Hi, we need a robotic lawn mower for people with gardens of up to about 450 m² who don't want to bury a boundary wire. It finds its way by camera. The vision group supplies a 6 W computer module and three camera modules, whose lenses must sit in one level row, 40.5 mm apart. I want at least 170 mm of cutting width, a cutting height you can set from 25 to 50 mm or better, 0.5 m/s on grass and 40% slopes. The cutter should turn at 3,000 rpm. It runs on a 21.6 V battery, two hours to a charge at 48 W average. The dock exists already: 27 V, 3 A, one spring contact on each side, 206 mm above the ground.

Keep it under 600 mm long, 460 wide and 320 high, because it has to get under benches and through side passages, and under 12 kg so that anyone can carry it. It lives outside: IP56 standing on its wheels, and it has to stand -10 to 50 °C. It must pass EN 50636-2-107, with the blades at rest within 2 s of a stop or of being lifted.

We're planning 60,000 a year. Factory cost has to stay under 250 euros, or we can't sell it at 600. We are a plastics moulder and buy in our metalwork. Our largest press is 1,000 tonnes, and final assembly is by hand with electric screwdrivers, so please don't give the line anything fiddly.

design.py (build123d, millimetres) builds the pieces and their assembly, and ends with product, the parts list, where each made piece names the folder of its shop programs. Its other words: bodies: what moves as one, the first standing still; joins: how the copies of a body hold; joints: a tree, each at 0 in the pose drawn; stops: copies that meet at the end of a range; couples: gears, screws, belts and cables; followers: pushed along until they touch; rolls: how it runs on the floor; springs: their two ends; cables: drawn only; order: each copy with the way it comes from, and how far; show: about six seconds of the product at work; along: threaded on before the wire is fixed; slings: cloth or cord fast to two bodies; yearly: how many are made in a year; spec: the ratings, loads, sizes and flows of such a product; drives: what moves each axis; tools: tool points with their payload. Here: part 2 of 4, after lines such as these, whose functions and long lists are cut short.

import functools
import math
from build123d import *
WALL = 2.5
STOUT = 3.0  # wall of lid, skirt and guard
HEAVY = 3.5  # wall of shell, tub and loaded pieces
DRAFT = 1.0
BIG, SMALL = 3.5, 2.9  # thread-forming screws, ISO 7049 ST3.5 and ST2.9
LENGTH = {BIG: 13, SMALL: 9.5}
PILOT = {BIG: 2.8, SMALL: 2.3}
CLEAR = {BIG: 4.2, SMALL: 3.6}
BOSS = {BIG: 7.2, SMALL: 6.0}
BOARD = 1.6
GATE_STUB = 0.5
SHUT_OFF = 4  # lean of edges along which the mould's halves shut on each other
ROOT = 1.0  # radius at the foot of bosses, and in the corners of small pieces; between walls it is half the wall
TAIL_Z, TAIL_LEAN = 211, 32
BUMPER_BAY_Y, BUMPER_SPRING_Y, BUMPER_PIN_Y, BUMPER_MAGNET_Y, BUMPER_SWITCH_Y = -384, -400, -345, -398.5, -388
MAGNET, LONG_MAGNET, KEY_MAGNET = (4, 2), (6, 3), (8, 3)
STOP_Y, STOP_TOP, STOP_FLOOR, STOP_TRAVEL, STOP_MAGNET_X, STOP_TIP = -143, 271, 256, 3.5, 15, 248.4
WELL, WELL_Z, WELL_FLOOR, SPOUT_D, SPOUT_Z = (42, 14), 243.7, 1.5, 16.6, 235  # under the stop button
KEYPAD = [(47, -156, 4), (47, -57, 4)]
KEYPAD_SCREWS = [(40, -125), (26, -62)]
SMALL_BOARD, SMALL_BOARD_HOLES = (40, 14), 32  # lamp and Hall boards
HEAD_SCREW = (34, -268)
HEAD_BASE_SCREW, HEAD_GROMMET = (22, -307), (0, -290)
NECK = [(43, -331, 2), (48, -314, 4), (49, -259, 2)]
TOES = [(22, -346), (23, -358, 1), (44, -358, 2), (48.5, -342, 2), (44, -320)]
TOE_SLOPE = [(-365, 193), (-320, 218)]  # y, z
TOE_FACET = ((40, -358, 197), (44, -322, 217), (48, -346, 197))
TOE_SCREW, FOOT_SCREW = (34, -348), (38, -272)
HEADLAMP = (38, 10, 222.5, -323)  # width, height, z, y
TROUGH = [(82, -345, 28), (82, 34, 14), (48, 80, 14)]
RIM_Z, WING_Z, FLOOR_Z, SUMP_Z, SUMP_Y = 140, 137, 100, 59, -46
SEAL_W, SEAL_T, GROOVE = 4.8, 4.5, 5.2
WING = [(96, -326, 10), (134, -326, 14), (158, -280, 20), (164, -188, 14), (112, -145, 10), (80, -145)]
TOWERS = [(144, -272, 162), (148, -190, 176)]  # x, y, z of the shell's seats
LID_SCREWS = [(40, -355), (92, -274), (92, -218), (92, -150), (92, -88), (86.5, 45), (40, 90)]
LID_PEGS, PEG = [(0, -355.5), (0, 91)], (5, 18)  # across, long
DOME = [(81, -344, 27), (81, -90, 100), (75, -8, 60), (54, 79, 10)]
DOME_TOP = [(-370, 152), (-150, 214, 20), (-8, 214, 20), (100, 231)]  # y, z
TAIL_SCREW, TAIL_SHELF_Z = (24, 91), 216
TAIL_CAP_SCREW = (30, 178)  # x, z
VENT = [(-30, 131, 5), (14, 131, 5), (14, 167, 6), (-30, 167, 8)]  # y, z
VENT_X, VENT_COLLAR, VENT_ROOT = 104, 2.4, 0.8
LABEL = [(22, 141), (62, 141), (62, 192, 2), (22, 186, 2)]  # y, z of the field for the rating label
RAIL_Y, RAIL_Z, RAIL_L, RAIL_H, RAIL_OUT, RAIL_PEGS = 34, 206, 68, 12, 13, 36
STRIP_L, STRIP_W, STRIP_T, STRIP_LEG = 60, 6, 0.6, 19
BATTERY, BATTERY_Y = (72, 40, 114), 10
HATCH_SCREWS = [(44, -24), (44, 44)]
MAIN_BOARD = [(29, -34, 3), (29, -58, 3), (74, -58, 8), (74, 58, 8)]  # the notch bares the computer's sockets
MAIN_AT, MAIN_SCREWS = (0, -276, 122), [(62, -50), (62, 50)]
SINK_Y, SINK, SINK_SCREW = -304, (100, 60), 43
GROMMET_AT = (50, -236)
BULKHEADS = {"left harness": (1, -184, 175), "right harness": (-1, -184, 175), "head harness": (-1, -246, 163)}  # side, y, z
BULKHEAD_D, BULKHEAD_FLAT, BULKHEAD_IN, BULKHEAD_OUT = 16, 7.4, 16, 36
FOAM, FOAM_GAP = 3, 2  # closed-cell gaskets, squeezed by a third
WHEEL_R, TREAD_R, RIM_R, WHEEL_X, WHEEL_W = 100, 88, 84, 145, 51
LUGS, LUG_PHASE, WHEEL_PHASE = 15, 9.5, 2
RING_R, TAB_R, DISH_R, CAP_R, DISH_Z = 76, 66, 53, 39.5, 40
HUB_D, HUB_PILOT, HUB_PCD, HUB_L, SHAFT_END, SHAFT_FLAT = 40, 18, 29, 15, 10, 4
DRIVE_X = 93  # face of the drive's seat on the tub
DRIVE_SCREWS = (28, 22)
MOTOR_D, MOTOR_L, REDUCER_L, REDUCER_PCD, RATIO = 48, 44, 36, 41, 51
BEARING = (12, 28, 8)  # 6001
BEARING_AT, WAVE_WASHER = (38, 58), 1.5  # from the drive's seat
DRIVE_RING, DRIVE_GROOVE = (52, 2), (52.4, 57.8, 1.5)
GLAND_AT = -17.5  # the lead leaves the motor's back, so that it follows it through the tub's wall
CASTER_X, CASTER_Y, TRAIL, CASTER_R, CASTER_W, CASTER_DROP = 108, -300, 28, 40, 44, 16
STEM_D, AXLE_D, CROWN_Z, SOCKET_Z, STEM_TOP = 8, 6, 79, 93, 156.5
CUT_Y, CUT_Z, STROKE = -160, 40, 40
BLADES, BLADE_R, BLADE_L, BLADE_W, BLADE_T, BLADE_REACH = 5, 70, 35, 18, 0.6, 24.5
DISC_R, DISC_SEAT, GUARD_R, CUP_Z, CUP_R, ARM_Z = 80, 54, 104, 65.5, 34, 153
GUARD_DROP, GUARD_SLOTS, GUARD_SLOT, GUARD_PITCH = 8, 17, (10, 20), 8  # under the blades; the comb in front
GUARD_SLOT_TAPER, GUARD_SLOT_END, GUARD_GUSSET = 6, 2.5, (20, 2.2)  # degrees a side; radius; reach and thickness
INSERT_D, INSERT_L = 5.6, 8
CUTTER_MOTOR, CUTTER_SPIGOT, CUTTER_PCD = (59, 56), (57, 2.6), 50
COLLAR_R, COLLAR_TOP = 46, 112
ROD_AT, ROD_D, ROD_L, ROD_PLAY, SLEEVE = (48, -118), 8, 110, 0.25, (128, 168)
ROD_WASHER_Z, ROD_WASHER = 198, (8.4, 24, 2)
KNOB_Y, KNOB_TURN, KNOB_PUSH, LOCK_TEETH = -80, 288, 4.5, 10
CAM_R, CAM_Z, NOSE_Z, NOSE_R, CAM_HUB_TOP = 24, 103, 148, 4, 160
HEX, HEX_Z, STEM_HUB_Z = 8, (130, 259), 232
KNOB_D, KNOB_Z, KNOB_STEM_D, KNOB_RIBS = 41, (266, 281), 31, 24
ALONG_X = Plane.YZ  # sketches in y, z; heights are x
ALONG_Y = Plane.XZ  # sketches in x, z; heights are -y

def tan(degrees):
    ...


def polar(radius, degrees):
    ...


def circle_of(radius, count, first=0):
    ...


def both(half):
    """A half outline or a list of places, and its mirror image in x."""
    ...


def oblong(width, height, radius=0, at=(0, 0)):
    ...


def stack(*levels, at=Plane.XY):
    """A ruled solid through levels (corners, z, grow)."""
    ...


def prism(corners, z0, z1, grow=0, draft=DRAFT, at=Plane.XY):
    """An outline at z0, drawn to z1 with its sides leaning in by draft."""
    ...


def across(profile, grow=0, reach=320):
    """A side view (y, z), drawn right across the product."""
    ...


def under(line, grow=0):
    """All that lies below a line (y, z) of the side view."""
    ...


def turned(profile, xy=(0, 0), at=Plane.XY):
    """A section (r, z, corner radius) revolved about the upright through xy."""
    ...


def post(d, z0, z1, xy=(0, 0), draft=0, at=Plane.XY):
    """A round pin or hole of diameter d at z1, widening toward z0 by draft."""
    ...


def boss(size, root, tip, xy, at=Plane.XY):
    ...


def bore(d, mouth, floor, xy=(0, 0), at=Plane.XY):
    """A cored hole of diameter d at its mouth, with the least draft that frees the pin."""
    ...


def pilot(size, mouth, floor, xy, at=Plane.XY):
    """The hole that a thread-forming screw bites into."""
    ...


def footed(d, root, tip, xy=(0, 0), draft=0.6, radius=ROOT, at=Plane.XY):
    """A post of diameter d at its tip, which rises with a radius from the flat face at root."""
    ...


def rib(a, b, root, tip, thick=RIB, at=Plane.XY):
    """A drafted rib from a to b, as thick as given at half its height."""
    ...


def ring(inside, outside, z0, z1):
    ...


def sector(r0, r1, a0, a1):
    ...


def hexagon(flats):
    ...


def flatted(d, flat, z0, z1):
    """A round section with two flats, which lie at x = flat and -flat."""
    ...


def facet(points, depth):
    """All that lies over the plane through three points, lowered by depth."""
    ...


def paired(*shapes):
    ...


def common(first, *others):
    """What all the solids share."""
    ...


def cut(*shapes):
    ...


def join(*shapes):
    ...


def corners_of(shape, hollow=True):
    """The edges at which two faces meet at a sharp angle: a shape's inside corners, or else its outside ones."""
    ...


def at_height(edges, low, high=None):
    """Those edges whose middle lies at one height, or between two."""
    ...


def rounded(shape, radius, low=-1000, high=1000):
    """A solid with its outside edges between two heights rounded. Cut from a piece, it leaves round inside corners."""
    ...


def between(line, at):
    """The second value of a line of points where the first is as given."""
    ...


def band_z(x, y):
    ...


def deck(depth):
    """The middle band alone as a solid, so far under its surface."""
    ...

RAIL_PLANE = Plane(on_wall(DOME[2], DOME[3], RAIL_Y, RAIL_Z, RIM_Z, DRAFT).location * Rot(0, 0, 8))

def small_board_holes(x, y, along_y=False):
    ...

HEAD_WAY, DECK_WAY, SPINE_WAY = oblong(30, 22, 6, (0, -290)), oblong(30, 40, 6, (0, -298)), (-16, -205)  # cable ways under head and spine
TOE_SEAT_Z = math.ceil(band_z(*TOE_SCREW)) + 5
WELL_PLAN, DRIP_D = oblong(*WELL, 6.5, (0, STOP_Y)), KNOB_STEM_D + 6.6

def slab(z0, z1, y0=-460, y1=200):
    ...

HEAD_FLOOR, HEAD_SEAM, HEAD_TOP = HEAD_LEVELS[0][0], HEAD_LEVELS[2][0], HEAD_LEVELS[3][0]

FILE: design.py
def foot_body(depth):
    """Neck and toes of the head as one solid, so far under their surface."""
    lamp_y = HEADLAMP[3]
    neck = prism(both(NECK), 180, HEAD_FLOOR - depth, 0.6 - depth, DRAFT)
    if depth == WALL:  # the inside has round corners
        neck = rounded(prism(both([(x, y, WALL + 1.5) for x, y, _ in NECK]), 180, HEAD_FLOOR - WALL, 0.6 - WALL, DRAFT), ROOT, HEAD_FLOOR - WALL)
    toes = common(prism(both(TOES), 170, 225, -depth, 2), under(TOE_SLOPE, -depth)).cut(*paired(facet(TOE_FACET, depth)))
    block = common(prism(oblong(40, 22, 0, (0, -334.5)), 175, 215, -depth, 3), under([(-350, 202), (-339, 209), (-315, 209.5)], -depth))
    scoop = stack((both([(39, -345), (39, -331.5), (22, -330)]), 211 - depth, depth), (both([(39.3, -345), (39.3, -331.5), (21, lamp_y)]), 216 - depth, depth),
                  (both([(39.7, -345), (39.7, -331.5), (21.4, lamp_y + 0.4)]), 240, depth))
    return (neck - scoop) + [toes, block]


def headlamp_pin():
    width, height, z, y = HEADLAMP
    window = oblong(width, height, 1.5, (0, z))
    return prism(window, 400, -y - 4, 0, 0, ALONG_Y) + prism(window, 400, -y - 0.9, 1.4, 0, ALONG_Y)


def make_head_foot():
    with BuildPart() as foot:
        join(foot_body(0))
        cut(foot_body(WALL))
        # A groove sets off the block between the toes
        cut(prism(oblong(46, 20, 1, (0, -345)), 190, 220, draft=0).cut(prism(oblong(40, 20, 1, (0, -348)), 190, 220, draft=0), under(TOE_SLOPE, -0.9)))
        for xy in both([TOE_SCREW]):
            join(common(post(11, 215, 175, xy, 0.6), foot_body(1)))
            cut(post(7.4, 220, TOE_SEAT_Z, xy, 1), post(CLEAR[BIG], 170, 215, xy))
        for xy in both([FOOT_SCREW]):
            join(footed(BOSS[BIG], HEAD_FLOOR - WALL, 205, xy))
            cut(pilot(BIG, band_z(*xy) - 1.5, HEAD_FLOOR - 2, xy))
        for xy in [(x, y) for x, _ in both([HEAD_BASE_SCREW]) for y in (HEAD_BASE_SCREW[1], HEAD_SCREW[1])]:
            join(footed(BOSS[SMALL], HEAD_FLOOR - WALL, HEAD_FLOOR - 9, xy))
            cut(post(PILOT[SMALL], HEAD_FLOOR - 10, HEAD_FLOOR + 1, xy))
        cut(deck(-0.04), prism(HEAD_WAY, 230, 240, draft=0), common(headlamp_pin(), slab(200, 240, -333.5, -300)))
    return foot.part


def make_headlamp_window():
    """A plug of frosted PC, with two pins behind it that carry the lamp board."""
    width, height, _, _ = HEADLAMP
    with BuildPart() as window:
        join(prism(oblong(width, height, 1.5), 0, 2.9, -0.1, 0), prism(oblong(width + 3, height + 3, 2), -1.4, 0, draft=0))
        cut(prism(oblong(24, 5, 1), -2, 1))
        for xy in small_board_holes(0, 0):
            join(post(5, -1, -4, xy, 1), post(3, -3, -7, xy))
    return window.part


# ---- Chassis
CASTERS = both([(CASTER_X, CASTER_Y)])
LIFT_BOARD_Z = STEM_TOP + LONG_MAGNET[1] + 0.8
BUSH = (10, 8)  # outside, length under the flange
DRIVE_HOLES = [(i * DRIVE_SCREWS[0], WHEEL_R + j * DRIVE_SCREWS[1]) for i in (-1, 1) for j in (-1, 1)]
BAY = oblong(BATTERY[0] + 3.6, BATTERY[1] + 3.6, 4, (0, BATTERY_Y))
BAY_TOP = SUMP_Z + BATTERY[2] + FOAM_GAP
SOCKET_SCREWS, SOCKET_SEAT = both([(22, BATTERY_Y)]), BAY_TOP + WALL + 7
SINK_HOLE = oblong(SINK[0] - 26, SINK[1] - 12, 4, (0, SINK_Y))
MAIN_POSTS = [(MAIN_AT[0] + x, MAIN_AT[1] + y) for x, y in both(MAIN_SCREWS)]


def trough(depth):
    """The sealed part of the tub as a solid: shallow over the disc, deep round the drives."""
    step = across([(-400, 20), (SUMP_Y + depth + 1.2, 20), (SUMP_Y + depth, FLOOR_Z - HEAVY + depth, 2 + depth), (-400, FLOOR_Z - HEAVY + depth)])
    return prism(both(TROUGH), RIM_Z + depth, SUMP_Z - HEAVY + depth, -depth) - step


def drive_hole():
    """Six ribs in it, each with a lead-in, centre the reducer."""
    r, floor = MOTOR_D / 2, 70
    crests = turned([(0, floor), (r - 0.1, floor), (r + 0.12, DRIVE_X - 1.5), (r + 2.1, DRIVE_X + 0.5), (0, DRIVE_X + 0.5)])
    ribs = [rib(polar(r - 2, a), polar(r + 3, a), floor - 1, DRIVE_X + 2) for a in range(0, 360, 60)]
    return ALONG_X * Pos(0, WHEEL_R) * (post(MOTOR_D + 3.2, DRIVE_X + 1, floor, draft=0.6) - ribs + crests)


def make_tub():
    with BuildPart() as tub:
        join(rounded(trough(0), HEAVY, high=FLOOR_Z), prism(both(TROUGH), WING_Z - HEAVY, RIM_Z, GROOVE + 2), *paired(prism(WING, WING_Z - HEAVY, WING_Z, draft=0)))
        fillet(at_height(corners_of(tub.part), WING_Z - HEAVY), HEAVY / 2)
        # Ribs under the wings, caster sockets, towers for the shell
        wall, cross_y = TROUGH[0][0] - 2.5, -244
        for a, b, foot in [((wall, CASTER_Y), (CASTER_X, CASTER_Y), FLOOR_Z), ((CASTER_X, CASTER_Y), (139, -276), 116), ((CASTER_X, CASTER_Y), (CASTER_X, cross_y), 116),
                           ((wall, cross_y), (156, cross_y), 118), ((wall, -192), (142, -190), 118), ((wall, -162), (125, -162), 122), ((146, -266), (149, -196), 122)]:
            join(*paired(rib(a, b, WING_Z - 1, foot, 2)))
        for xy in CASTERS:
            join(footed(15, WING_Z - HEAVY, SOCKET_Z, xy, radius=HEAVY / 2))
            for hole in small_board_holes(*xy, along_y=True):
                join(footed(BOSS[SMALL], WING_Z, LIFT_BOARD_Z, hole))
                cut(pilot(SMALL, LIFT_BOARD_Z, WING_Z, hole))
            cut(bore(STEM_D + 1.4, SOCKET_Z, WING_Z, xy), post(BUSH[0] - 0.08, 80, SOCKET_Z + BUSH[1] + 0.5, xy), post(BUSH[0] - 0.08, WING_Z - BUSH[1] - 0.5, 150, xy))
        for x, y, top in both(TOWERS):
            join(footed(12.5, WING_Z, top, (x, y), 1.5, HEAVY / 2))
            cut(post(8, 110, top - HEAVY, (x, y), 1.5), post(CLEAR[BIG], top - 5, top + 1, (x, y)))
        for xy in both(LID_SCREWS):
            join(post(8.4, RIM_Z, RIM_Z - 12, xy, 0.6))
            cut(post(PILOT[BIG], RIM_Z - 13, RIM_Z + 1, xy))
        # A hole and a slot take the lid's pegs
        for xy, long in zip(LID_PEGS, (0.2, 1.4)):
            join(post(11, RIM_Z, WING_Z - HEAVY, xy, 0.6))
            cut(prism(oblong(PEG[0] + 0.2, PEG[0] + long, PEG[0] / 2, xy), RIM_Z + 1, WING_Z - 5, draft=0))
        # Seats of the drives
        for side in (lambda s: s, lambda s: s.mirror(Plane.YZ)):
            join(side(post(MOTOR_D + 12, wall, DRIVE_X, (0, WHEEL_R), 0.6, ALONG_X)), *(side(boss(BIG, wall, DRIVE_X, yz, ALONG_X)) for yz in DRIVE_HOLES))
            cut(side(drive_hole()), *(side(pilot(BIG, DRIVE_X, DRIVE_X - 12, yz, ALONG_X)) for yz in DRIVE_HOLES))
        cut(rounded(trough(HEAVY), HEAVY / 2, high=FLOOR_Z), prism(both(TROUGH), RIM_Z + 1, WING_Z, GROOVE, 0) - prism(both(TROUGH), RIM_Z + 1, WING_Z, 0, 0))
        # Battery bay, open from below
        join(rounded(prism(BAY, SUMP_Z - 1, BAY_TOP + WALL, WALL, 0.55), 1.5 * WALL, BAY_TOP))
        fillet(at_height(corners_of(tub.part), SUMP_Z), HEAVY / 2)
        cut(rounded(prism(BAY, SUMP_Z - HEAVY - 1, BAY_TOP, 0, 0.55), WALL / 2, BAY_TOP), prism(oblong(24, 14, 3, (0, BATTERY_Y)), BAY_TOP - 1, BAY_TOP + 4, draft=0))
        for xy in SOCKET_SCREWS:
            join(footed(BOSS[SMALL], BAY_TOP + WALL, SOCKET_SEAT, xy))
            cut(pilot(SMALL, SOCKET_SEAT, BAY_TOP + 1.6, xy))
        for xy in both(HATCH_SCREWS):
            join(footed(BOSS[BIG], SUMP_Z, SUMP_Z + 11, xy))
            cut(pilot(BIG, SUMP_Z - HEAVY, SUMP_Z + 9, xy))
        # Collar of the cutter, seats of its rods, pivot and stop of the cam
        join(footed(2 * COLLAR_R + 5, FLOOR_Z, COLLAR_TOP, (0, CUT_Y), 0.9, HEAVY / 2))
        cut(post(2 * COLLAR_R, 90, COLLAR_TOP + 0.1, (0, CUT_Y), 0.6))
        for xy in both([ROD_AT]):
            join(footed(ROD_D + 5, FLOOR_Z, SLEEVE[0] - STROKE / 2, xy, DRAFT))
            cut(post(ROD_D - 0.08, FLOOR_Z, 120, xy))
        join(footed(14, FLOOR_Z, CAM_Z, (0, KNOB_Y), DRAFT), post(9, FLOOR_Z, CAM_Z + 16, (0, KNOB_Y), 0.5))
        cut(post(4.6, 90, CAM_Z + 13.5, (0, KNOB_Y), 0.5))
        stop = 180 - KNOB_TURN / 2 - 12
        for s in (-1, 1):
            join(Pos(0, KNOB_Y) * prism(sector(CAM_R + 3, CAM_R + 9, -90 + s * stop, -90 + s * (stop - 6)), FLOOR_Z - 1, CAM_Z + 3, draft=0))
        # Posts of the main board, opening and screw holes of the heat sink
        for xy in MAIN_POSTS:
            join(footed(BOSS[SMALL], FLOOR_Z, MAIN_AT[2], xy))
            cut(pilot(SMALL, MAIN_AT[2], FLOOR_Z, xy))
        cut(prism(SINK_HOLE, 90, 105, draft=0), *(post(CLEAR[BIG], 90, 105, xy) for xy in both([(SINK_SCREW, SINK_Y)])))
    return tub.part


def make_lid_seal():
    """Closed-cell EPDM sponge (ASTM D1056 2A2), at its free size: the lid squeezes it by a third."""
    with BuildPart() as seal:
        join(prism(both(TROUGH), 0, SEAL_T, SEAL_W, 0))
        cut(prism(both(TROUGH), -1, SEAL_T + 1, draft=0))
    return seal.part


def dome(depth):
    return common(prism(both(DOME), RIM_Z - depth, 240, -depth), under(DOME_TOP, -depth))


def dome_z(y):
    return between(DOME_TOP, y)


def under_flange():
    return prism(oblong(2 * (TROUGH[0][0] + GROOVE + 2.6), 200), RIM_Z + 1, 120, 0, -DRAFT)


def vent_hood():
    wall = DOME[2][0] - 10
    collar = common(prism(VENT, wall, VENT_X, VENT_COLLAR, 0.6, ALONG_X), dome(-STOUT))
    hood = prism(VENT, wall, VENT_X, 0.4, 0.6, ALONG_X) + collar - prism(VENT, VENT_X + 1, wall - 1, -2, 0.6, ALONG_X)
    hood += [rib((y, VENT[0][1] + 1), (y, VENT[2][1] - 1), wall, VENT_X, at=ALONG_X) for y in (-16, -1)]
    return hood - under_flange()


def rail_pins():
    spots = [(RAIL_PEGS / 2, 4.8), (STRIP_L / 2 - STRIP_T / 2, 7)]
    places = [(RAIL_PLANE.from_local_coords((s * u, 0, -STOUT / 2)), d) for u, d in spots for s in (-1, 1)]
    return [post(d, p.X - 6, 150, (p.Y, p.Z), at=ALONG_X) for p, d in places]


def bulkhead_pins(side):
    """Holes with two flats, which keep the sockets from turning."""
    centres = [(y, z) for s, y, z in BULKHEADS.values() if s == side]
    return [ALONG_X * Pos(*yz) * flatted(BULKHEAD_D + 0.3, BULKHEAD_FLAT + 0.1, side * 74, side * 150) for yz in centres]


def tail_shelf():
    """Takes the screws that hold the shell's tail down."""
    back, end = DOME[3][1] - 3, TAIL_SCREW[1] + 6.5
    return prism([(back, TAIL_SHELF_Z), (back, TAIL_SHELF_Z - STOUT - 0.15), (end, TAIL_SHELF_Z - STOUT + 0.07), (end, TAIL_SHELF_Z)], -TAIL_SCREW[0] - 6, TAIL_SCREW[0] + 6, 0, 0, ALONG_X)


LOCK_Z, GROMMET_Z = dome_z(KNOB_Y) - STOUT, math.ceil(dome_z(GROMMET_AT[1] + 11)) + 1
BREATHER_AT, TAIL_GROMMET_Z = (45, -45), 182
TAIL_GROMMET = Plane((0, DOME[3][1] - (TAIL_GROMMET_Z - RIM_Z) * tan(DRAFT) - STOUT + WALL, TAIL_GROMMET_Z), x_dir=(1, 0, 0), z_dir=(0, 1, tan(DRAFT)))


def make_lid():
    knob = (0, KNOB_Y)
    back = DOME[3][1]
    with BuildPart() as lid:
        join(rounded(dome(0), STOUT, RIM_Z + 1), prism(both(TROUGH), RIM_Z, RIM_Z + HEAVY, GROOVE + 2, 0), tail_shelf())
        join(*(boss(SMALL, -back + 3, -back - 9, xz, ALONG_Y) for xz in both([TAIL_CAP_SCREW])))
        fillet(corners_of(lid.part), STOUT / 2)
        join(*paired(vent_hood()))
        fillet([edge for edge in corners_of(lid.part) if abs((edge @ 0.5).X) > DOME[3][0] and not RIM_Z - 0.1 < (edge @ 0.5).Z < RIM_Z + HEAVY - 0.1], VENT_ROOT)
        join(*(post(10, RIM_Z, RIM_Z + HEAVY, xy) for xy in both(LID_SCREWS) + LID_PEGS), common(dome(-0.4), across(LABEL)))
        cut(rounded(dome(STOUT), STOUT / 2, RIM_Z))
        cut(*(post(CLEAR[BIG], RIM_Z - 1, RIM_Z + 4, xy) for xy in both(LID_SCREWS)), *(post(CLEAR[BIG], TAIL_SHELF_Z - STOUT - 1, TAIL_SHELF_Z + 1, xy) for xy in both([TAIL_SCREW])))
        cut(*(pilot(SMALL, -back - 9, -back + 1, xz, ALONG_Y) for xz in both([TAIL_CAP_SCREW])), *paired(*rail_pins()))
        cut(*bulkhead_pins(1), *bulkhead_pins(-1))
        # Two pegs find the tub before the lid meets the knob's stem and the rods
        d, foot = PEG[0], RIM_Z - PEG[1]
        join(*(turned([(0, RIM_Z + 1), (d / 2, RIM_Z + 1), (d / 2 - 0.15, foot + 5), (1, foot), (0, foot)], xy) for xy in LID_PEGS))
        # Seat of the stem's seal, and the teeth that lock the knob
        join(footed(KNOB_STEM_D + 12, LOCK_Z + STOUT, LOCK_Z + 8, knob, DRAFT, STOUT / 2))
        pitch = 360 / LOCK_TEETH
        for k in range(LOCK_TEETH):
            join(Pos(*knob) * prism(sector(17, 21.5, (k + 0.27) * pitch, (k + 0.73) * pitch), LOCK_Z + 1, LOCK_Z - 3.5, draft=0.6))
        cut(post(KNOB_STEM_D + 1.2, 200, 230, knob), post(KNOB_STEM_D + 7, LOCK_Z + 4, 230, knob))
        # Slots steady the tops of the guide rods and shut them in
        mouth = ROD_WASHER_Z + 4.5
        for xy in both([ROD_AT]):
            slot = oblong(ROD_D + 1.8, ROD_D + 0.6, ROD_D / 2, xy)
            join(footed(ROD_D + 7.4, dome_z(xy[1]) - STOUT, mouth, xy, radius=STOUT / 2))
            cut(stack((slot, mouth - 0.1, 1.8), (slot, mouth + 3), (slot, FLOOR_Z + ROD_L + 0.6, -0.1)))
        cut(post(8, 200, 230, BREATHER_AT), post(12, -back + 6, -back - 3, (0, TAIL_GROMMET_Z), at=ALONG_Y), post(18, 3, 0, at=TAIL_GROMMET))
        # A level seat for the grommet
        join(post(22, GROMMET_Z - WALL - 9, GROMMET_Z, GROMMET_AT, DRAFT) - dome(1))
        fillet([edge for edge in corners_of(lid.part) if math.dist(tuple(edge @ 0.5)[:2], GROMMET_AT) < 12], ROOT)
        cut(post(17, GROMMET_Z - 16, GROMMET_Z - WALL, GROMMET_AT, DRAFT), post(12, GROMMET_Z - 5, GROMMET_Z + 1, GROMMET_AT))
    return lid.part


TAIL_CAP = both([(55, RIM_Z + 7.5, 4), (56, TAIL_Z - 1, 4)])  # x, z
TAIL_WINDOW_Y, TAIL_WINDOW_Z = 103, 196


def make_tail_cap():
    back = DOME[3][1]
    with BuildPart() as cap:
        join(prism(TAIL_CAP, -back - 0.3, -120, 0, 2, ALONG_Y))
        add(tail_cap_face(0), mode=Mode.INTERSECT)
        room = common(prism([(x, z, r + WALL / 2) for x, z, r in TAIL_CAP], -back + 2, -120, -WALL, 2, ALONG_Y), tail_cap_face(WALL))
        cut(rounded(room, ROOT))
        for xz in both([TAIL_CAP_SCREW]):
            join(common(post(11, -115, -back - 9, xz, 1, ALONG_Y), tail_cap_face(1)))
            cut(post(6.6, -115, -back - 9 - WALL, xz, 1, ALONG_Y), post(CLEAR[SMALL], -110, -back, xz, at=ALONG_Y))
        join(common(prism(oblong(36, 18, 5, (0, TAIL_WINDOW_Z)), -115, -TAIL_WINDOW_Y + 2, 0.4, 1, ALONG_Y), tail_cap_face(1)))
        cut(prism(oblong(31, 13, 2.5, (0, TAIL_WINDOW_Z)), -115, -TAIL_WINDOW_Y, 0.3, 1, ALONG_Y), post(7, -110, -back, (0, TAIL_WINDOW_Z), at=ALONG_Y))
    return cap.part


def tail_cap_face(depth):
    """The cap's rear face, which leans forward toward the ground."""
    return prism(both([(120, 0), (120, 92), (0, 116, 240)]), TAIL_Z, RIM_Z, -depth, 12)


def make_charging_rail():
    """Moulded round its strip, so that no water passes the legs. Two pegs place it, and its rim is welded to the lid all round."""
    shape, foot = oblong(RAIL_L, RAIL_H, 2), oblong(RAIL_L + 6, RAIL_H + 10, 2)
    with BuildPart() as rail:
        # The ridge that melts in the weld is left out
        join(stack((foot, 0, 0.1), (foot, 2), (shape, RAIL_OUT - 4), (shape, RAIL_OUT, -1.6)))
        cut(stack((foot, -0.2, -1.7), (foot, 1, -1.8), (shape, RAIL_OUT - 4.6, -1.7), (shape, RAIL_OUT - 2, -2.6)))
        for s in (-1, 1):
            join(post(3.9, RAIL_OUT - 1, -WALL, (s * RAIL_PEGS / 2, 0), 0.6))
        cut(Pos(0, 0, RAIL_OUT) * bent_strip())
    return rail.part


STRIP_BEND, STRIP_EYE, STRIP_EYE_AT = 2 * STRIP_T, 2, 3


def bent_strip():
    half, t = STRIP_L / 2, STRIP_T
    return prism(both([(half - t, 0, STRIP_BEND), (half - t, -STRIP_LEG), (half, -STRIP_LEG), (half, t, STRIP_BEND + t)]), -STRIP_W / 2, STRIP_W / 2, 0, 0, ALONG_Y)


def make_charging_strip():
    with BuildPart() as strip:
        join(bent_strip())
        cut(post(STRIP_EYE, -STRIP_L, STRIP_L, (0, STRIP_EYE_AT - STRIP_LEG), at=ALONG_X))  # solder eyes
    return strip.part


HATCH = oblong(2 * HATCH_SCREWS[0][0] + 14, HATCH_SCREWS[1][1] - HATCH_SCREWS[0][1] + 14, 7, (0, BATTERY_Y))
HATCH_Z = SUMP_Z - HEAVY


def make_battery_cover():
    top = HATCH_Z - FOAM_GAP
    with BuildPart() as cover:
        join(prism(HATCH, top, top - HEAVY, draft=2), prism(BAY, top - 1, SUMP_Z, -1) - prism(BAY, top, SUMP_Z + 1, -3, -DRAFT))
        for x in (-18, 0, 18):
            join(rib((x, BATTERY_Y - 19.5), (x, BATTERY_Y + 19.5), top - 1, SUMP_Z))
        for y in (-7, 7):
            join(rib((-35.5, BATTERY_Y + y), (35.5, BATTERY_Y + y), top - 1, SUMP_Z))
        for xy in both(HATCH_SCREWS):
            join(post(8, top - 1, HATCH_Z, xy))
            cut(post(CLEAR[BIG], top - 5, HATCH_Z + 1, xy))
    return cover.part


PAD, PLUG_HOLE = oblong(BATTERY[0] - 4, BATTERY[1] - 4, 6), oblong(24, 14, 3)
GASKET = [oblong(BATTERY[0] + out, BATTERY[1] + out, out / 2 + 2.2, (0, BATTERY_Y)) for out in (14.6, 1.6)]


def make_battery_pad():
    with BuildPart() as pad:
        join(prism(PAD, 0, FOAM, draft=0))
        cut(prism(PLUG_HOLE, -1, FOAM + 1, draft=0))
    return pad.part


def make_battery_gasket():
    with BuildPart() as gasket:
        join(prism(GASKET[0], 0, FOAM, draft=0))
        cut(prism(GASKET[1], -1, FOAM + 1, draft=0))
    return gasket.part


SINK_T, VISION_SCREWS = 4, [(-22, -16), (22, 16)]
SINK_GASKET = [oblong(*SINK, 5), oblong(SINK[0] - 7, SINK[1] - 7, 2)]


def make_heat_sink_gasket():
    """Runs outside the sink's screws, so that their holes lie on the wet side."""
    with BuildPart() as gasket:
        join(prism(SINK_GASKET[0], 0, FOAM, draft=0))
        cut(prism(SINK_GASKET[1], -1, FOAM + 1, draft=0))
    return gasket.part


def make_heat_sink():
    """Closes the floor under the vision computer, with its fins in the open air."""
    with BuildPart() as sink:
        join(prism(SINK_GASKET[0], FOAM_GAP, SINK_T, draft=3), prism(SINK_GASKET[1], FOAM_GAP + 0.5, 0, draft=3))
        for k in range(-4, 5):
            join(prism(oblong(3, SINK[1] - 16, 1.2, (8 * k, 0)), 0.5, -12, draft=2))
        for xy in both([(SINK_SCREW, 0)]):
            join(post(8, 1, 12, xy, 2))
            cut(post(PILOT[BIG], -0.5, 10.3, xy, 1))
        for xy in VISION_SCREWS:
            join(post(6, 1, 10, xy, 2))
            cut(post(PILOT[SMALL], 11, 1.2, xy, 1))
    return sink.part


# ---- Wheels. Their own z runs outward from the inner face
CAP_HOOKS, HOOK_W, RING_SEAT = (60, 180, 300), 8.1, WHEEL_W - 7
RING_GATE, COVER_GATE = RIM_R - 0.7 - GATE_STUB, RIM_R - HEAVY - 0.3 - GATE_STUB


def make_wheel():
    w, floor = WHEEL_W, DISH_Z
    with BuildPart() as wheel:
        join(turned([(HUB_PILOT / 2 + 0.1, floor), (CAP_R + 3.2, floor), (DISH_R + 1, w - HEAVY), (RIM_R - HEAVY - 0.5, w - HEAVY, 1.5), (RIM_R - HEAVY, 0), (RIM_R, 0), (RIM_R - 0.5, w),
                     (DISH_R, w, 2), (CAP_R + 2.2, floor + HEAVY, 2), (HUB_PILOT / 2 + 0.1, floor + HEAVY)]))
        # Grass labyrinth and spokes
        inside = turned([(0, 10), (RIM_R - 2, 10), (RIM_R - 2, w - 1.5), (DISH_R + 0.5, w - 1.5), (CAP_R + 2.7, floor + 1.5), (0, floor + 1.5)])
        join(turned([(27, floor + 1), (29.6, floor + 1), (29.3, 16), (27.3, 16)]))
        join(*(common(rib(polar(28, a), polar(RIM_R, a), w, 22, 2), inside) for a in range(15, 360, 30)))
        cut(*(post(4.5, floor - 1, floor + 4, xy) for xy in circle_of(HUB_PCD / 2, 3)))
        for xy in circle_of(RING_R - 3, 3):
            join(post(11.8, w - 1, RING_SEAT - WALL, xy, DRAFT))
            cut(post(BOSS[BIG] + 0.4, w + 1, RING_SEAT, xy, DRAFT), post(CLEAR[BIG], w - 12, w, xy))
        cut(*(Rot(0, 0, a) * prism(oblong(3.8, 9, 0, (CAP_R - 1.75, 0)), floor - 1, floor + 4, draft=0) for a in CAP_HOOKS))
    return wheel.part


def make_wheel_cover():
    """Closes the wheel's inner side against grass, and is held by the ring's screws"""
    with BuildPart() as cover:
        join(turned([(HUB_D / 2 + 1.5, 0), (RIM_R - HEAVY - 0.3, 0), (RIM_R - HEAVY - 0.5, 8), (RIM_R - HEAVY - 3, 8), (RIM_R - HEAVY - 3.2, HEAVY, WALL / 2),
                     (HUB_D / 2 + 4.5, HEAVY, WALL / 2), (HUB_D / 2 + 4, 24), (HUB_D / 2 + 1.8, 24)]))
        for xy in circle_of(RING_R - 3, 3):
            join(post(11.4, 1, RING_SEAT - WALL, xy, 0.6))
            cut(post(7.4, -1, RING_SEAT - WALL - 2, xy, 0.6), post(CLEAR[BIG], 30, 50, xy))
        cut(prism(oblong(30, 4, 0, (0, COVER_GATE + 2)), 0, 9, 0, -DRAFT))  # a flat for the gate's stub
    return cover.part


def make_tread():
    w = WHEEL_W
    lug = [(TREAD_R - 1, -4.2), (WHEEL_R, -1.2, 0.6), (WHEEL_R, 1.2, 0.6), (TREAD_R - 1, 4.2)]
    with BuildPart() as tread:
        join(turned([(RIM_R, 0), (TREAD_R - 0.6, 0, 1), (TREAD_R, w / 2), (TREAD_R - 0.6, w + 1, 1), (RIM_R - 0.5, w + 1), (RIM_R - 0.5, w)]))
        for k in range(LUGS):
            angle = LUG_PHASE + 360 * k / LUGS
            join(Rot(0, 0, angle) * prism(lug, w / 2 - 1, w + 1, draft=0), Rot(0, 0, angle + 180 / LUGS) * prism(lug, 0, w / 2 + 1, draft=0))
    return tread.part


def make_wheel_ring():
    w = WHEEL_W
    tab = [(RIM_R - 1, -9, 1), (RIM_R - 1, 9, 1), (RING_R, 10, 1), (TAB_R, 5, 1.5), (TAB_R, -5, 1.5), (RING_R, -10, 1)]
    with BuildPart() as ring:
        join(turned([(RING_R, w), (RIM_R - 0.7, w), (RIM_R - 0.8, w + 1.8), (RING_R + 0.1, w + 1.8)]))
        for a, xy in zip((0, 120, 240), circle_of(RING_R - 3, 3)):
            join(Rot(0, 0, a) * stack((tab, w), (tab, w + 2.2, -0.15), (tab, w + 3.4, -1.2)), boss(BIG, w + 1, RING_SEAT, xy))
            cut(pilot(BIG, RING_SEAT, w + 2, xy))
        cut(prism(oblong(4, 30, 0, (RING_GATE + 2, 0)), w - 1, w + 5, 0, -DRAFT))  # a flat for the gate's stub
    return ring.part


def cap_slots():
    return [Rot(0, 0, a) * prism(oblong(8, 2.4, 0, (CAP_R, y)), DISH_Z, WHEEL_W - 1, draft=4) for a in CAP_HOOKS for y in (-5.15, 5.15)]


def hook_taper(depth, end, out=0):
    """The sides of a hook, which narrows toward its tip."""
    return prism(oblong(depth, HOOK_W, 0, (CAP_R + out, 0)), DISH_Z + HEAVY + 1, end, draft=SHUT_OFF)

def make_hub_cap():
    floor, top, r = DISH_Z + HEAVY, WHEEL_W + 4, CAP_R
    with BuildPart() as cap:
        join(turned([(r - 1.5, floor), (r, floor), (r - 0.4, top - 3), (r - 3, top - 0.4), (35, top - 0.4), (34.8, top - 1), (34, top - 1), (33.8, top), (0, top),
                     (0, top - STOUT), (r - 3.8, top - STOUT), (r - 1.85, top - 4.6)]))
        # Three hooks, cut free from the skirt, snap behind the wheel's floor and let go at about 30 N
        cut(*cap_slots())
        hook = [(r - 1.5, floor + 0.1), (r + 0.02, floor + 0.1), (r + 0.06, DISH_Z - 0.02), (r + 0.6, DISH_Z - 0.5), (r + 0.6, DISH_Z - 1), (r - 0.4, DISH_Z - 3), (r - 1.35, DISH_Z - 3)]
        join(*(Rot(0, 0, a) * common(prism(hook, -HOOK_W, HOOK_W, 0, 0, ALONG_Y), hook_taper(8, DISH_Z - 4)) for a in CAP_HOOKS))
    return cap.part


HUB_FLANGE, HUB_TOP, HUB_BORE, HUB_FLAT = 6, 3, SHAFT_END + 0.06, SHAFT_FLAT + 0.03


def make_hub():
    """Carries a wheel or the disc on its face z = 0. Two flats drive it with 80 MPa at the peak torque, and its screw presses it on the shoulder with 130"""
    with BuildPart() as hub:
        join(turned([(0, HUB_TOP), (HUB_PILOT / 2 - 0.6, HUB_TOP), (HUB_PILOT / 2 - 0.05, HUB_TOP - 0.6), (HUB_PILOT / 2, 0), (HUB_D / 2, 0), (HUB_D / 2 - 0.3, -HUB_FLANGE, 1),
                     (HUB_PILOT / 2, -HUB_FLANGE, 1), (HUB_PILOT / 2 - 0.3, HUB_TOP - HUB_L), (0, HUB_TOP - HUB_L)]))
        cut(flatted(HUB_BORE, HUB_FLAT, -15, 5), *(post(4, -8, 1, xy) for xy in circle_of(HUB_PCD / 2, 3)))
    return hub.part


# ---- Drives, whose own z runs outward from the seat on the tub
NOSE_AT = 30  # the reducer's face
SEAL_AT = BEARING_AT[1] + BEARING[2] + 1
SHAFT_SEAL = (22, 5)  # outside, width
HOUSING_L = SEAL_AT + 7
HUB_AT = WHEEL_X + DISH_Z - DRIVE_X
SHAFT_Z = (BEARING_AT[0] - 16, HUB_AT + HUB_TOP - HUB_L, HUB_AT + HUB_TOP - 0.4)


def make_drive_housing():
    r, seat = MOTOR_D / 2, BEARING[1] / 2
    floor, seal, seal_end = BEARING_AT[1] + BEARING[2], SHAFT_SEAL[0] / 2, SEAL_AT + SHAFT_SEAL[1]
    with BuildPart() as housing:
        join(prism(oblong(2 * DRIVE_SCREWS[0] + 10, DRIVE_GROOVE[1] + 3, 7), 0, 3.5, draft=2))
        join(turned([(0, 1), (r + 4.7, 1), (r + 3.6, NOSE_AT + 3.5, 2), (seat + 3.2, NOSE_AT + 3.5), (seat + 2.6, floor + 2), (14, floor + 3), (13.8, HOUSING_L, 1), (0, HOUSING_L)]))
        cut(turned([(0, -1), (r + 1.05, -1), (r + 0.5, NOSE_AT), (seat + 0.5, NOSE_AT), (seat, NOSE_AT + 0.5), (seat, floor), (seal, floor), (seal, seal_end),
                    (7.5, seal_end), (7.5, 90), (0, 90)]))
        cut(ring(*DRIVE_GROOVE[:2], -1, DRIVE_GROOVE[2]))  # squeezes the O-ring by a quarter
        cut(*(post(CLEAR[BIG], -1, 5, (y, z - WHEEL_R)) for y, z in DRIVE_HOLES), *(post(3.5, NOSE_AT - 1, NOSE_AT + 5, xy) for xy in circle_of(REDUCER_PCD / 2, 4, 45)))
    return housing.part


COLLAR_D, FLAT_L, END_THREAD = 15, 11, 12
SEAT_D = BEARING[0] + 0.01  # ground to m5


def shaft_profile():
    """Radius and height of the shaft's corners, from the reducer's end to the wheel's."""
    start, shoulder, end = SHAFT_Z
    r, e, step, collar = SEAT_D / 2, SHAFT_END / 2, BEARING_AT[0] - 1, (BEARING_AT[0] + BEARING[2], BEARING_AT[1])
    return [(e - 0.5, start), (e, start + 0.5), (e, step), (r - 0.5, step), (r, step + 0.5), (r, collar[0]), (COLLAR_D / 2, collar[0]),
            (COLLAR_D / 2, collar[1]), (r, collar[1]), (r, shoulder - 0.8), (r - 0.2, shoulder), (e, shoulder), (e, end - 0.5), (e - 0.5, end)]


def make_drive_shaft():
    start, shoulder, end = SHAFT_Z
    with BuildPart() as shaft:
        join(turned([(0, start), *shaft_profile(), (0, end)]))
        cut(*paired(*(prism(oblong(4, 20, 0, (SHAFT_FLAT + 2, 0)), a, b, draft=0) for a, b in ((start - 1, start + FLAT_L), (shoulder + 0.01, end + 1)))))
        cut(post(5, end - END_THREAD, end + 1), post(4.2, end - END_THREAD - 4, end))
    return shaft.part


# ---- Casters. The fork's own origin is on the ground under the stem
FORK_INNER = CASTER_W / 2 + 1


def make_caster_fork():
    leg = [(-13, CROWN_Z + 4), (13, CROWN_Z + 4), (TRAIL + 9, CASTER_R + 2, 10), (TRAIL + 6, CASTER_R - 9, 6), (TRAIL - 8, CASTER_R - 8, 6)]
    with BuildPart() as fork:
        join(prism(oblong(2 * FORK_INNER + 2, 23, 0, (0, 0.5)), CROWN_Z, CROWN_Z + 4), post(15, CROWN_Z + 1, SOCKET_Z - 1, (0, 0), DRAFT))
        web = common(rib((5, 0), (FORK_INNER, 0), CROWN_Z + 3, SOCKET_Z - 2, 2.4), prism([(0, CROWN_Z), (FORK_INNER, CROWN_Z), (FORK_INNER, CROWN_Z + 4), (0, SOCKET_Z)], -5, 5, 0, 0, ALONG_Y))
        join(*paired(prism(leg, FORK_INNER - 0.8, FORK_INNER + 4, 0, 2, ALONG_X), web))
        cut(fork_gap(), *paired(prism(leg, FORK_INNER + 5, FORK_INNER + 2.6, -3, 3, ALONG_X) - post(12, FORK_INNER + 2, FORK_INNER + 6, (TRAIL, CASTER_R), 3, ALONG_X)))
        cut(post(STEM_D, 70, 100), post(AXLE_D + 0.15, -30, 30, (TRAIL, CASTER_R), at=ALONG_X))
    return fork.part


def fork_gap():
    """The room between the fork's legs."""
    return prism(oblong(2 * FORK_INNER + 1.1, 140), -15, CROWN_Z, 0, 0.6)


PEG_D, PEGS, PEG_HOLES = 2.2, circle_of(CASTER_R - 4.6, 2, 30), circle_of(CASTER_R - 4.6, 2, -30)


def make_caster_wheel_half():
    r, w = CASTER_R, CASTER_W / 2
    hole = AXLE_D / 2 + 0.1
    with BuildPart() as half:
        join(turned([(hole + 0.22, 0), (hole + 2.6, 0), (hole + 2.9, w - 3.5), (r - 12.5, w - 3.5, 3), (r - 4, 9.5, 22), (r - HEAVY, 0), (r, 0), (r - 0.8, 10.5, 26), (r - 11, w - 0.8, 5),
                     (8, w - 0.8), (7.5, w), (hole, w)]))
        inside = turned([(0, 0), (r - 1.5, 0), (r - 2.6, 10), (r - 12, w - 2.2), (0, w - 2.2)])
        join(*(common(rib(polar(4.5, a), polar(r, a), w, 2, 1.6), inside) for a in range(0, 360, 60)))
        # Two pegs and two holes locate the halves; the ridge that melts in the weld is left out
        join(*(common(post(5, 0, w, xy, 0.6), inside) for xy in PEGS + PEG_HOLES), *(post(PEG_D, 1, -2, xy, DRAFT) for xy in PEGS))
        cut(*(post(PEG_D + 0.2, -1, 2.6, xy) for xy in PEG_HOLES))
    return half.part


STEM_GROOVE = WING_Z + 1 + CASTER_DROP
STEM_CLIP, AXLE_CLIP, CLIP_PLAY = (7, 14, 0.9), (5, 11, 0.7), 0.05  # DIN 6799: groove, outside, thickness
STEM = [(0, CROWN_Z - 2.5), (6, CROWN_Z - 2.5), (6, CROWN_Z), (STEM_D / 2 + 0.04, CROWN_Z), (STEM_D / 2 + 0.04, SOCKET_Z - 1.3), (STEM_D / 2 - 0.05, SOCKET_Z - 1),
        (STEM_D / 2 - 0.05, STEM_TOP - 0.5), (STEM_D / 2 - 0.55, STEM_TOP), (0, STEM_TOP)]


def make_caster_stem():
    with BuildPart() as stem:
        join(turned(STEM))
        cut(ring(STEM_CLIP[0], STEM_D + 1, STEM_GROOVE, STEM_GROOVE + STEM_CLIP[2] + CLIP_PLAY))
    return stem.part


AXLE_HALF = CASTER_W / 2 + 5
AXLE_GROOVE = AXLE_HALF + 0.2
AXLE = [(0, -AXLE_HALF - 1.8), (5, -AXLE_HALF - 1.8), (5, -AXLE_HALF), (AXLE_D / 2, -AXLE_HALF), (AXLE_D / 2, AXLE_HALF + 2.4), (AXLE_D / 2 - 0.5, AXLE_HALF + 2.9), (0, AXLE_HALF + 2.9)]


def make_caster_axle():
    with BuildPart() as axle:
        join(turned(AXLE))
        cut(ring(AXLE_CLIP[0], AXLE_D + 1, AXLE_GROOVE, AXLE_GROOVE + AXLE_CLIP[2] + CLIP_PLAY))
    return axle.part


# ---- Cutter, drawn about the spindle at a cutting height of 40 mm
ARM_RODS = [(x, y - CUT_Y) for x, y in both([ROD_AT])]
CAM_AT = KNOB_Y - CUT_Y
CUP_GATE = (CUTTER_PCD / 2 - 4, 0)
ARM = [(22, -CUP_R - 3, 18), (CUP_R + 4, -10, 20), (ROD_AT[0] + 14, ROD_AT[1] - CUT_Y + 9, 8)]


def cup_r(z):
    return CUP_R + (z - COLLAR_TOP) * tan(0.6)


def make_motor_cup():
    floor = CUP_Z + HEAVY
    reach = CAM_AT - CAM_R
    with BuildPart() as cup:
        join(post(2 * cup_r(CUP_Z), ARM_Z, CUP_Z, draft=0.6), prism(both(ARM), ARM_Z, ARM_Z - HEAVY))
        fillet(corners_of(cup.part), HEAVY / 2)
        for xy in ARM_RODS:  # the upper radius stays inside the spring
            join(footed(ROD_D + 5.5, ARM_Z - HEAVY, SLEEVE[0], xy, radius=1.5), footed(ROD_D + 5.5, ARM_Z, SLEEVE[1], xy, radius=0.5))
            join(rib(tuple(v * 0.5 for v in xy), xy, ARM_Z - 1, SLEEVE[0] + 12, 2.2), rib(tuple(v * 0.52 for v in xy), tuple(v * 0.84 for v in xy), ARM_Z - 1, ARM_Z + 9, 2.2))
        join(rib(*((0.77 * x, y + 2) for x, y in ARM_RODS), ARM_Z - 1, ARM_Z + 9, 2.2), rib((0, CUP_R - 2), (0, reach - 6), ARM_Z - 1, ARM_Z + 9, 2.2))
        # The nose that rests on the cam
        join(prism([(NOSE_R / 2, NOSE_Z, 1.9), (NOSE_R / 2 + 0.1, ARM_Z), (NOSE_R / 2, ARM_Z + 6), (-NOSE_R / 2, ARM_Z + 6), (-NOSE_R / 2 - 0.1, ARM_Z), (-NOSE_R / 2, NOSE_Z, 1.9)],
                   -CUP_R + 1, -reach - 3, 0, 0, ALONG_Y))
        room = post(2 * cup_r(floor) - 2 * HEAVY, ARM_Z + 12, floor, draft=0.6)
        cut(rounded(room, ROOT, high=floor), *(post(ROD_D + ROD_PLAY, 120, 175, xy) for xy in ARM_RODS))
        cut(post(24.1, CUP_Z - 1, floor + 1), *(post(4.5, CUP_Z - 1, floor + 1, xy) for xy in circle_of(CUTTER_PCD / 2, 4, 45)))
    return cup.part


def make_cutter_boot():
    """A rolling bellows of 40 Shore A between the tub's collar and the motor cup; a tie binds each cuff. It rolls with about 5 N."""
    out, top, r = COLLAR_R + 2.43, COLLAR_TOP, CUP_R
    low = top - 20
    with BuildPart() as boot:
        join(turned([(out - 0.1, top - 9), (out + 2, top - 9), (out + 2, top + 1.5, 1), (COLLAR_R - 2, top + 1.5, 1.5), (COLLAR_R - 2.2, low + 1, 3.6), (r + 2, low + 1, 3.6), (r + 2, top - 3.4),
                     (r + 2.2, top - 2), (r + 2.2, top + 6), (r - 0.1, top + 6), (r - 0.1, top - 2), (r + 1, top - 3), (r + 1, low, 4.6), (COLLAR_R - 1.2, low, 4.6), (COLLAR_R - 1, top), (out - 0.24, top)]))
    return boot.part


GUARD_HEM = CUT_Z - GUARD_DROP


def guard_body(depth):
    """The guard as a solid, so far under its surface."""
    top, r = CUP_Z - depth, GUARD_R - depth
    return turned([(0, top), (50, top, 8), (r - 1.3, top - 8.6, 7 - depth), (r, GUARD_HEM - depth), (0, GUARD_HEM - depth)])


def along_comb(shape, count):
    """Copies of a shape drawn on +x, spread about the front at the comb's pitch."""
    return [Rot(0, 0, -90 + (k - (count - 1) / 2) * GUARD_PITCH) * shape for k in range(count)]


def guard_slots():
    """Grass comes in through a comb that a finger does not pass. Its teeth widen toward their round roots."""
    width, height = GUARD_SLOT
    flank = [(width / 2, GUARD_HEM - 1), (width / 2 - (height + 1) * tan(GUARD_SLOT_TAPER), GUARD_HEM + height, GUARD_SLOT_END)]
    return along_comb(prism(both(flank), GUARD_R - 8, GUARD_R + 4, 0, 0, ALONG_X), GUARD_SLOTS)


def guard_gussets():
    """Over the blades, a gusset ties each tooth to the roof."""
    reach, thick = GUARD_GUSSET
    r, foot = GUARD_R - STOUT, CUT_Z + 1
    knee = turned([(r, foot), (r, CUP_Z), (r - reach, CUP_Z)])
    return along_comb(common(rib((r - reach, 0), (GUARD_R, 0), CUP_Z, CUT_Z, thick), knee, guard_body(STOUT / 2)), GUARD_SLOTS - 1)


def make_disc_guard():
    """Rides with the motor, so that its wall hangs under the blades at every height."""
    top, r = CUP_Z, GUARD_R
    with BuildPart() as guard:
        join(guard_body(0))
        cut(guard_body(STOUT), post(HUB_PILOT + 3, top - 5, top + 1), *guard_slots())
        join(*guard_gussets())
        roof = turned([(CUP_R + 3, top - 1), (50, top - 1), (r - 8, top - 8.5), (r - 8, top - 7), (50, top + 4), (CUP_R + 3, top + 4)])
        join(*(common(rib(polar(CUP_R, a), polar(r, a), top - 10, top + 5), roof) for a in range(0, 360, 30)))
        cut(*(post(4.5, top - 4, top + 1, xy) for xy in circle_of(CUTTER_PCD / 2, 4, 45)))
        cut(*(post(7, top + 1, top - 2 * GATE_STUB, xy, DRAFT) for xy in circle_of(CUP_GATE[0], 4)))  # the stub of the cup's gate lies in one of these
    return guard.part


DISC_UNDER = CUT_Z + BLADE_T + 0.9
BLADE_SEAT = CUT_Z + BLADE_T + 0.4


def make_cutting_disc():
    z, seat = DISC_UNDER, DISC_SEAT
    with BuildPart() as disc:
        join(turned([(HUB_PILOT / 2 + 0.1, seat), (27, seat, 4), (50, z + HEAVY, 4), (DISC_R - 2.5, z + HEAVY), (DISC_R - 2.3, z + 7), (DISC_R - 0.2, z + 7), (DISC_R, z, 1), (49.4, z, 7),
                     (26.4, seat - HEAVY, 2), (HUB_PILOT / 2 + 0.1, seat - HEAVY)]))
        for a, xy in zip(range(0, 360, 360 // BLADES), circle_of(BLADE_R, BLADES)):
            join(post(11, z + 1, BLADE_SEAT, xy), post(11, z + 1, BLADE_SEAT + INSERT_L, xy, DRAFT), rib(polar(44, a), polar(BLADE_R - 4, a), z + 2.8, z + 6.5))
            cut(post(INSERT_D, BLADE_SEAT - 1, z + 10, xy))
        cut(*(post(4.5, seat - 4, seat + 1, xy) for xy in circle_of(HUB_PCD / 2, 3)))
    return disc.part


BLADE_HOLE, BLADE_BEVEL = 5.8, 18


def make_blade():
    """Swings about its hole; both long edges are ground."""
    w, t = BLADE_W / 2, BLADE_T
    with BuildPart() as blade:
        join(prism(both([(w, 0), (w - t / tan(BLADE_BEVEL), t)]), BLADE_REACH - BLADE_L, BLADE_REACH, 0, 0, ALONG_X))
        cut(post(BLADE_HOLE, -1, 1))
    return blade.part


def cam_height(angle):
    """Height of the ramp under a round nose, at an angle from the middle of its run."""
    slope = math.atan(STROKE / math.radians(KNOB_TURN) / (CAM_R - 1.5))
    return NOSE_Z + NOSE_R / 2 * (1 - 1 / math.cos(slope)) - STROKE * angle / KNOB_TURN


CAM_RUN = KNOB_TURN / 2 + 10


def make_height_cam():
    steps = [CAM_RUN * (k / 12 - 1) for k in range(25)]
    # The foot of the ramp runs a little further round than its top, which gives its ends their draft
    sections = [Rot(0, 0, a - 90) * Wire.make_polygon([(CAM_R + i, y, z) for i, y, z in ((-5, a / 120, CAM_Z + 1), (5, a / 120, CAM_Z + 1), (5, 0, cam_height(a)), (-5, 0, cam_height(a)))])
                for a in steps]
    ramp = Solid.make_loft(sections)
    with BuildPart() as cam:
        deck_z = CAM_Z + STOUT
        join(common(ramp, turned([(CAM_R - 2, deck_z, STOUT / 2), (CAM_R - 4, deck_z), (CAM_R - 4, deck_z - 1), (CAM_R + 2, deck_z - 1), (CAM_R + 1, 175), (CAM_R - 1, 175)])))
        join(post(2 * CAM_R + 4.6, CAM_Z, deck_z, draft=DRAFT), footed(14, deck_z, CAM_HUB_TOP, radius=STOUT / 2), prism(sector(CAM_R, CAM_R + 8, 78, 102), CAM_Z, deck_z, draft=0))
        join(*(rib(polar(6, a), polar(CAM_R, a), CAM_Z + 1, CAM_Z + 16) for a in (30, 150, 270)))
        cut(rounded(post(9.05, CAM_Z - 1, HEX_Z[0] - STOUT, draft=0.55), STOUT / 2, deck_z), prism(hexagon(HEX), HEX_Z[0], CAM_HUB_TOP + 1, draft=0))
    return cam.part


def make_knob_shaft():
    with BuildPart() as shaft:
        join(prism(hexagon(HEX), *HEX_Z, draft=0))
    return shaft.part


KNOB_SQUARE, KNOB_SQUARE_TOP = 10, 274


def make_knob_stem():
    r, top, pitch = KNOB_STEM_D / 2, KNOB_Z[0] + 0.5, 360 / LOCK_TEETH
    foot = LOCK_Z - 3.5
    with BuildPart() as stem:
        join(turned([(r - 2.4, foot), (r + 0.3, foot), (r - 0.35, top, 1), (0, top), (0, top - HEAVY), (r - 3, top - HEAVY)]))
        join(*(prism(sector(r - 1, 21, (k - 0.23) * pitch, (k + 0.23) * pitch), foot, LOCK_Z, draft=0.6) for k in range(LOCK_TEETH)))
        join(post(14, top - 1, STEM_HUB_Z, draft=0.6), prism(oblong(KNOB_SQUARE, KNOB_SQUARE, 1), top - 1, KNOB_SQUARE_TOP, draft=0.6))
        cut(prism(hexagon(HEX + 0.85), STEM_HUB_Z - 0.5, HEX_Z[1] + KNOB_PUSH, draft=0.55), pilot(SMALL, KNOB_SQUARE_TOP, top - 1, (0, 0)))
    return stem.part


def make_knob():
    r, (foot, top) = KNOB_D / 2, KNOB_Z
    with BuildPart() as knob:
        join(turned([(r - 3, foot), (r - 1, foot), (r - 0.6, foot + 1.5), (r - 0.8, top - 3), (r - 2, top - 1.6), (0, top - 1.6), (0, KNOB_SQUARE_TOP), (r - 3.2, KNOB_SQUARE_TOP, ROOT)]))
        join(*(Rot(0, 0, 360 * k / KNOB_RIBS) * prism(oblong(2.4, 3.4, 0.8, (r - 1, 0)), foot + 1.5, top - 3.5, draft=0.6) for k in range(KNOB_RIBS)))
        join(footed(KNOB_SQUARE + 8, KNOB_SQUARE_TOP, foot + 0.5, draft=DRAFT))
        cut(prism(oblong(KNOB_SQUARE, KNOB_SQUARE, 1), foot - 1, KNOB_SQUARE_TOP, 0.12, 0.6), post(CLEAR[SMALL], foot, top))
        cut(rounded(post(2 * r - 6.6, top, KNOB_SQUARE_TOP + 2, draft=DRAFT), ROOT, high=top - 1))
    return knob.part


def make_knob_dial():
    """The knob's grey top, with a tick for every 5 mm of cutting height."""
    r, top = KNOB_D / 2, KNOB_Z[1]
    with BuildPart() as dial:
        join(turned([(0, top), (r - 3.4, top), (r - 2, top - 1.2), (r - 2, top - 1.6), (r - 3.25, top - 1.6), (r - 3.3, KNOB_SQUARE_TOP + 2.3, ROOT), (r - 4.9, KNOB_SQUARE_TOP + 2.3), (r - 5, top - 1.8), (0, top - 1.8)]))
        for k in range(-4, 5):
            cut(Rot(0, 0, -90 + k * KNOB_TURN / 8) * prism(oblong(4, 1, 0, (r - 6.5, 0)), top + 1, top - 0.4, draft=0))
    return dial.part


# ---- Boards and springs
def board(corners, holes, *openings):
    with BuildPart() as bare:
        join(prism(corners, 0, BOARD, draft=0))
        cut(*(post(3.2, -1, 3, xy) for xy in holes), *(post(d, -1, 3, xy) for d, xy in openings))
    return bare.part


KEYPAD_OPENINGS = [(DRIP_D + 1.6, (0, KNOB_Y)), (SPOUT_D + 2, (0, STOP_Y))]
SOCKETS = {"left drive": (38, 48), "cutter": (0, 48), "right drive": (-38, 48), "battery": (67, 25), "thermistor": (69, -7), "dock": (-67, 34),
           "left harness": (46, -41), "right harness": (-46, -41), "left lift": (69, -37), "right lift": (-69, -37), "computer": (40, -52), "tail": (-38, -52), "head lamp": (-50, -52)}
KEYPAD_SOCKET, HALL_SOCKET, LAMP_SOCKET = (0, -124), (7.5, -3.4), (0, -3.4)


def make_main_board():
    return board(both(MAIN_BOARD), both(MAIN_SCREWS))


def make_keypad_board():
    return board(both(KEYPAD), both(KEYPAD_SCREWS), *KEYPAD_OPENINGS)


def make_lamp_board():
    return board(oblong(*SMALL_BOARD, 2), small_board_holes(0, 0))


def make_hall_board():
    return board(oblong(*SMALL_BOARD, 2), small_board_holes(0, 0))


STOP_SPRING = dict(wire=0.8, outer=10, active_coils=9, free_length=34, fitted_length=STOP_TOP - 2 - WELL_Z)
BUMPER_SPRING = dict(wire=0.8, outer=10, active_coils=6, free_length=22, fitted_length=BUMPER_BAY_Y - BUMPER_SPRING_Y)
# 27 N, three times the friction of the stem's seal and of the hexagon; the knob is pushed down with 38 N. Before the lid is on, it lifts the stem by 12 mm
KNOB_SPRING = dict(wire=1.6, outer=13, active_coils=17, free_length=84, fitted_length=STEM_HUB_Z - CAM_HUB_TOP)
# Two of these and the carrier's weight beat the boot and the guides' friction three times over, down to the lowest setting. Each is captive on its rod
CARRIER_SPRING = dict(wire=1.0, outer=16.8, active_coils=11, free_length=90, fitted_length=ROD_WASHER_Z - ARM_Z)


def coil(wire, outer, fitted_length, **_):
    with BuildPart() as spring:
        join(ring(outer - 2 * wire, outer, 0, fitted_length))
    return spring.part


def make_stop_spring():
    return coil(**STOP_SPRING)


def make_bumper_spring():
    return coil(**BUMPER_SPRING)


def make_carrier_spring():
    return coil(**CARRIER_SPRING)


def make_knob_spring():
    return coil(**KNOB_SPRING)


# ---- Bought parts
def pan_screw(d, length, head, high, point=0):
    with BuildPart() as screw:
        tip = [(0.1 * d, -length), (d / 2, 0.8 * d - length)] if point else [(0.39 * d, -length), (d / 2, 0.12 * d - length)]
        join(turned([(0, -length), *tip, (d / 2, 0), (head / 2, 0), (head / 2, high * 0.5), (head * 0.32, high), (0, high)]))
        cut(*(Rot(0, 0, a) * prism(oblong(d, d / 4), high + 1, high * 0.45, draft=0) for a in (0, 90)))
    return screw.part


def tapping_screw(size, length=0):
    return pan_screw(size, length or LENGTH[size], round(1.89 * size, 1), round(0.83 * size, 1), point=True)


def cap_screw(d, length, head):
    with BuildPart() as screw:
        join(turned([(0, -length), (0.39 * d, -length), (d / 2, 0.12 * d - length), (d / 2, 0), (head / 2, 0), (head / 2, 0.9 * d), (head / 2 - 0.1 * d, d), (0, d)]))
        cut(prism(hexagon(0.8 * d), d + 1, 0.45 * d, draft=0))
    return screw.part


def slug(d, z0, z1):
    with BuildPart() as part:
        join(post(d, z0, z1))
    return part.part


def e_clip(groove, outside, thick):
    with BuildPart() as clip:
        join(ring(groove, outside, 0, thick))
        cut(prism(oblong(0.84 * groove, outside, 0, (0, outside / 2)), -1, 2, draft=0))
    return clip.part


def o_ring(inside, cord):
    with BuildPart() as part:
        Torus((inside + cord) / 2, cord / 2)
    return part.part


def shaped(*profile):
    with BuildPart() as part:
        join(turned(list(profile)))
    return part.part


MOTOR_FACE = NOSE_AT - REDUCER_L


def drive_stator():
    r, back = MOTOR_D / 2, MOTOR_FACE - MOTOR_L
    with BuildPart() as stator:
        join(turned([(0, back), (r - 2, back), (r - 1, back + 1), (r - 1, MOTOR_FACE), (3, MOTOR_FACE), (3, MOTOR_FACE - 4), (13, MOTOR_FACE - 4), (13, back + 8), (3, back + 8), (3, back + 2), (0, back + 2)]))
        join(post(8, back + 1, back - 1.5, (GLAND_AT, 0)))
    return stator.part


def drive_rotor():
    back = MOTOR_FACE - MOTOR_L
    return shaped((0, back + 2.1), (2.95, back + 2.1), (2.95, back + 9), (12.6, back + 9), (12.6, MOTOR_FACE - 5), (2.95, MOTOR_FACE - 5), (2.95, MOTOR_FACE + 1), (5, MOTOR_FACE + 1), (5, MOTOR_FACE + 11), (0, MOTOR_FACE + 11))


def reducer_housing():
    r, spigot = MOTOR_D / 2, BEARING_AT[0] - WAVE_WASHER
    with BuildPart() as housing:
        join(turned([(17, MOTOR_FACE), (r - 0.5, MOTOR_FACE), (r, MOTOR_FACE + 0.5), (r, NOSE_AT), (13.97, NOSE_AT), (13.97, spigot), (11, spigot), (11, NOSE_AT - 3), (17, NOSE_AT - 3)]))
        cut(*(post(3, NOSE_AT - 8, NOSE_AT + 1, xy) for xy in circle_of(REDUCER_PCD / 2, 4, 45)))
    return housing.part


def reducer_carrier():
    with BuildPart() as carrier:
        join(turned([(5.2, MOTOR_FACE + 0.1), (16.9, MOTOR_FACE + 0.1), (16.9, NOSE_AT - 3.1), (9, NOSE_AT - 3.1), (9, SHAFT_Z[0] + 10), (0, SHAFT_Z[0] + 10), (0, MOTOR_FACE + 12), (5.2, MOTOR_FACE + 12)]))
        cut(flatted(SHAFT_END + 0.06, SHAFT_FLAT + 0.07, SHAFT_Z[0] - 1, 50))
    return carrier.part


MOTOR_Z = CUP_Z + HEAVY
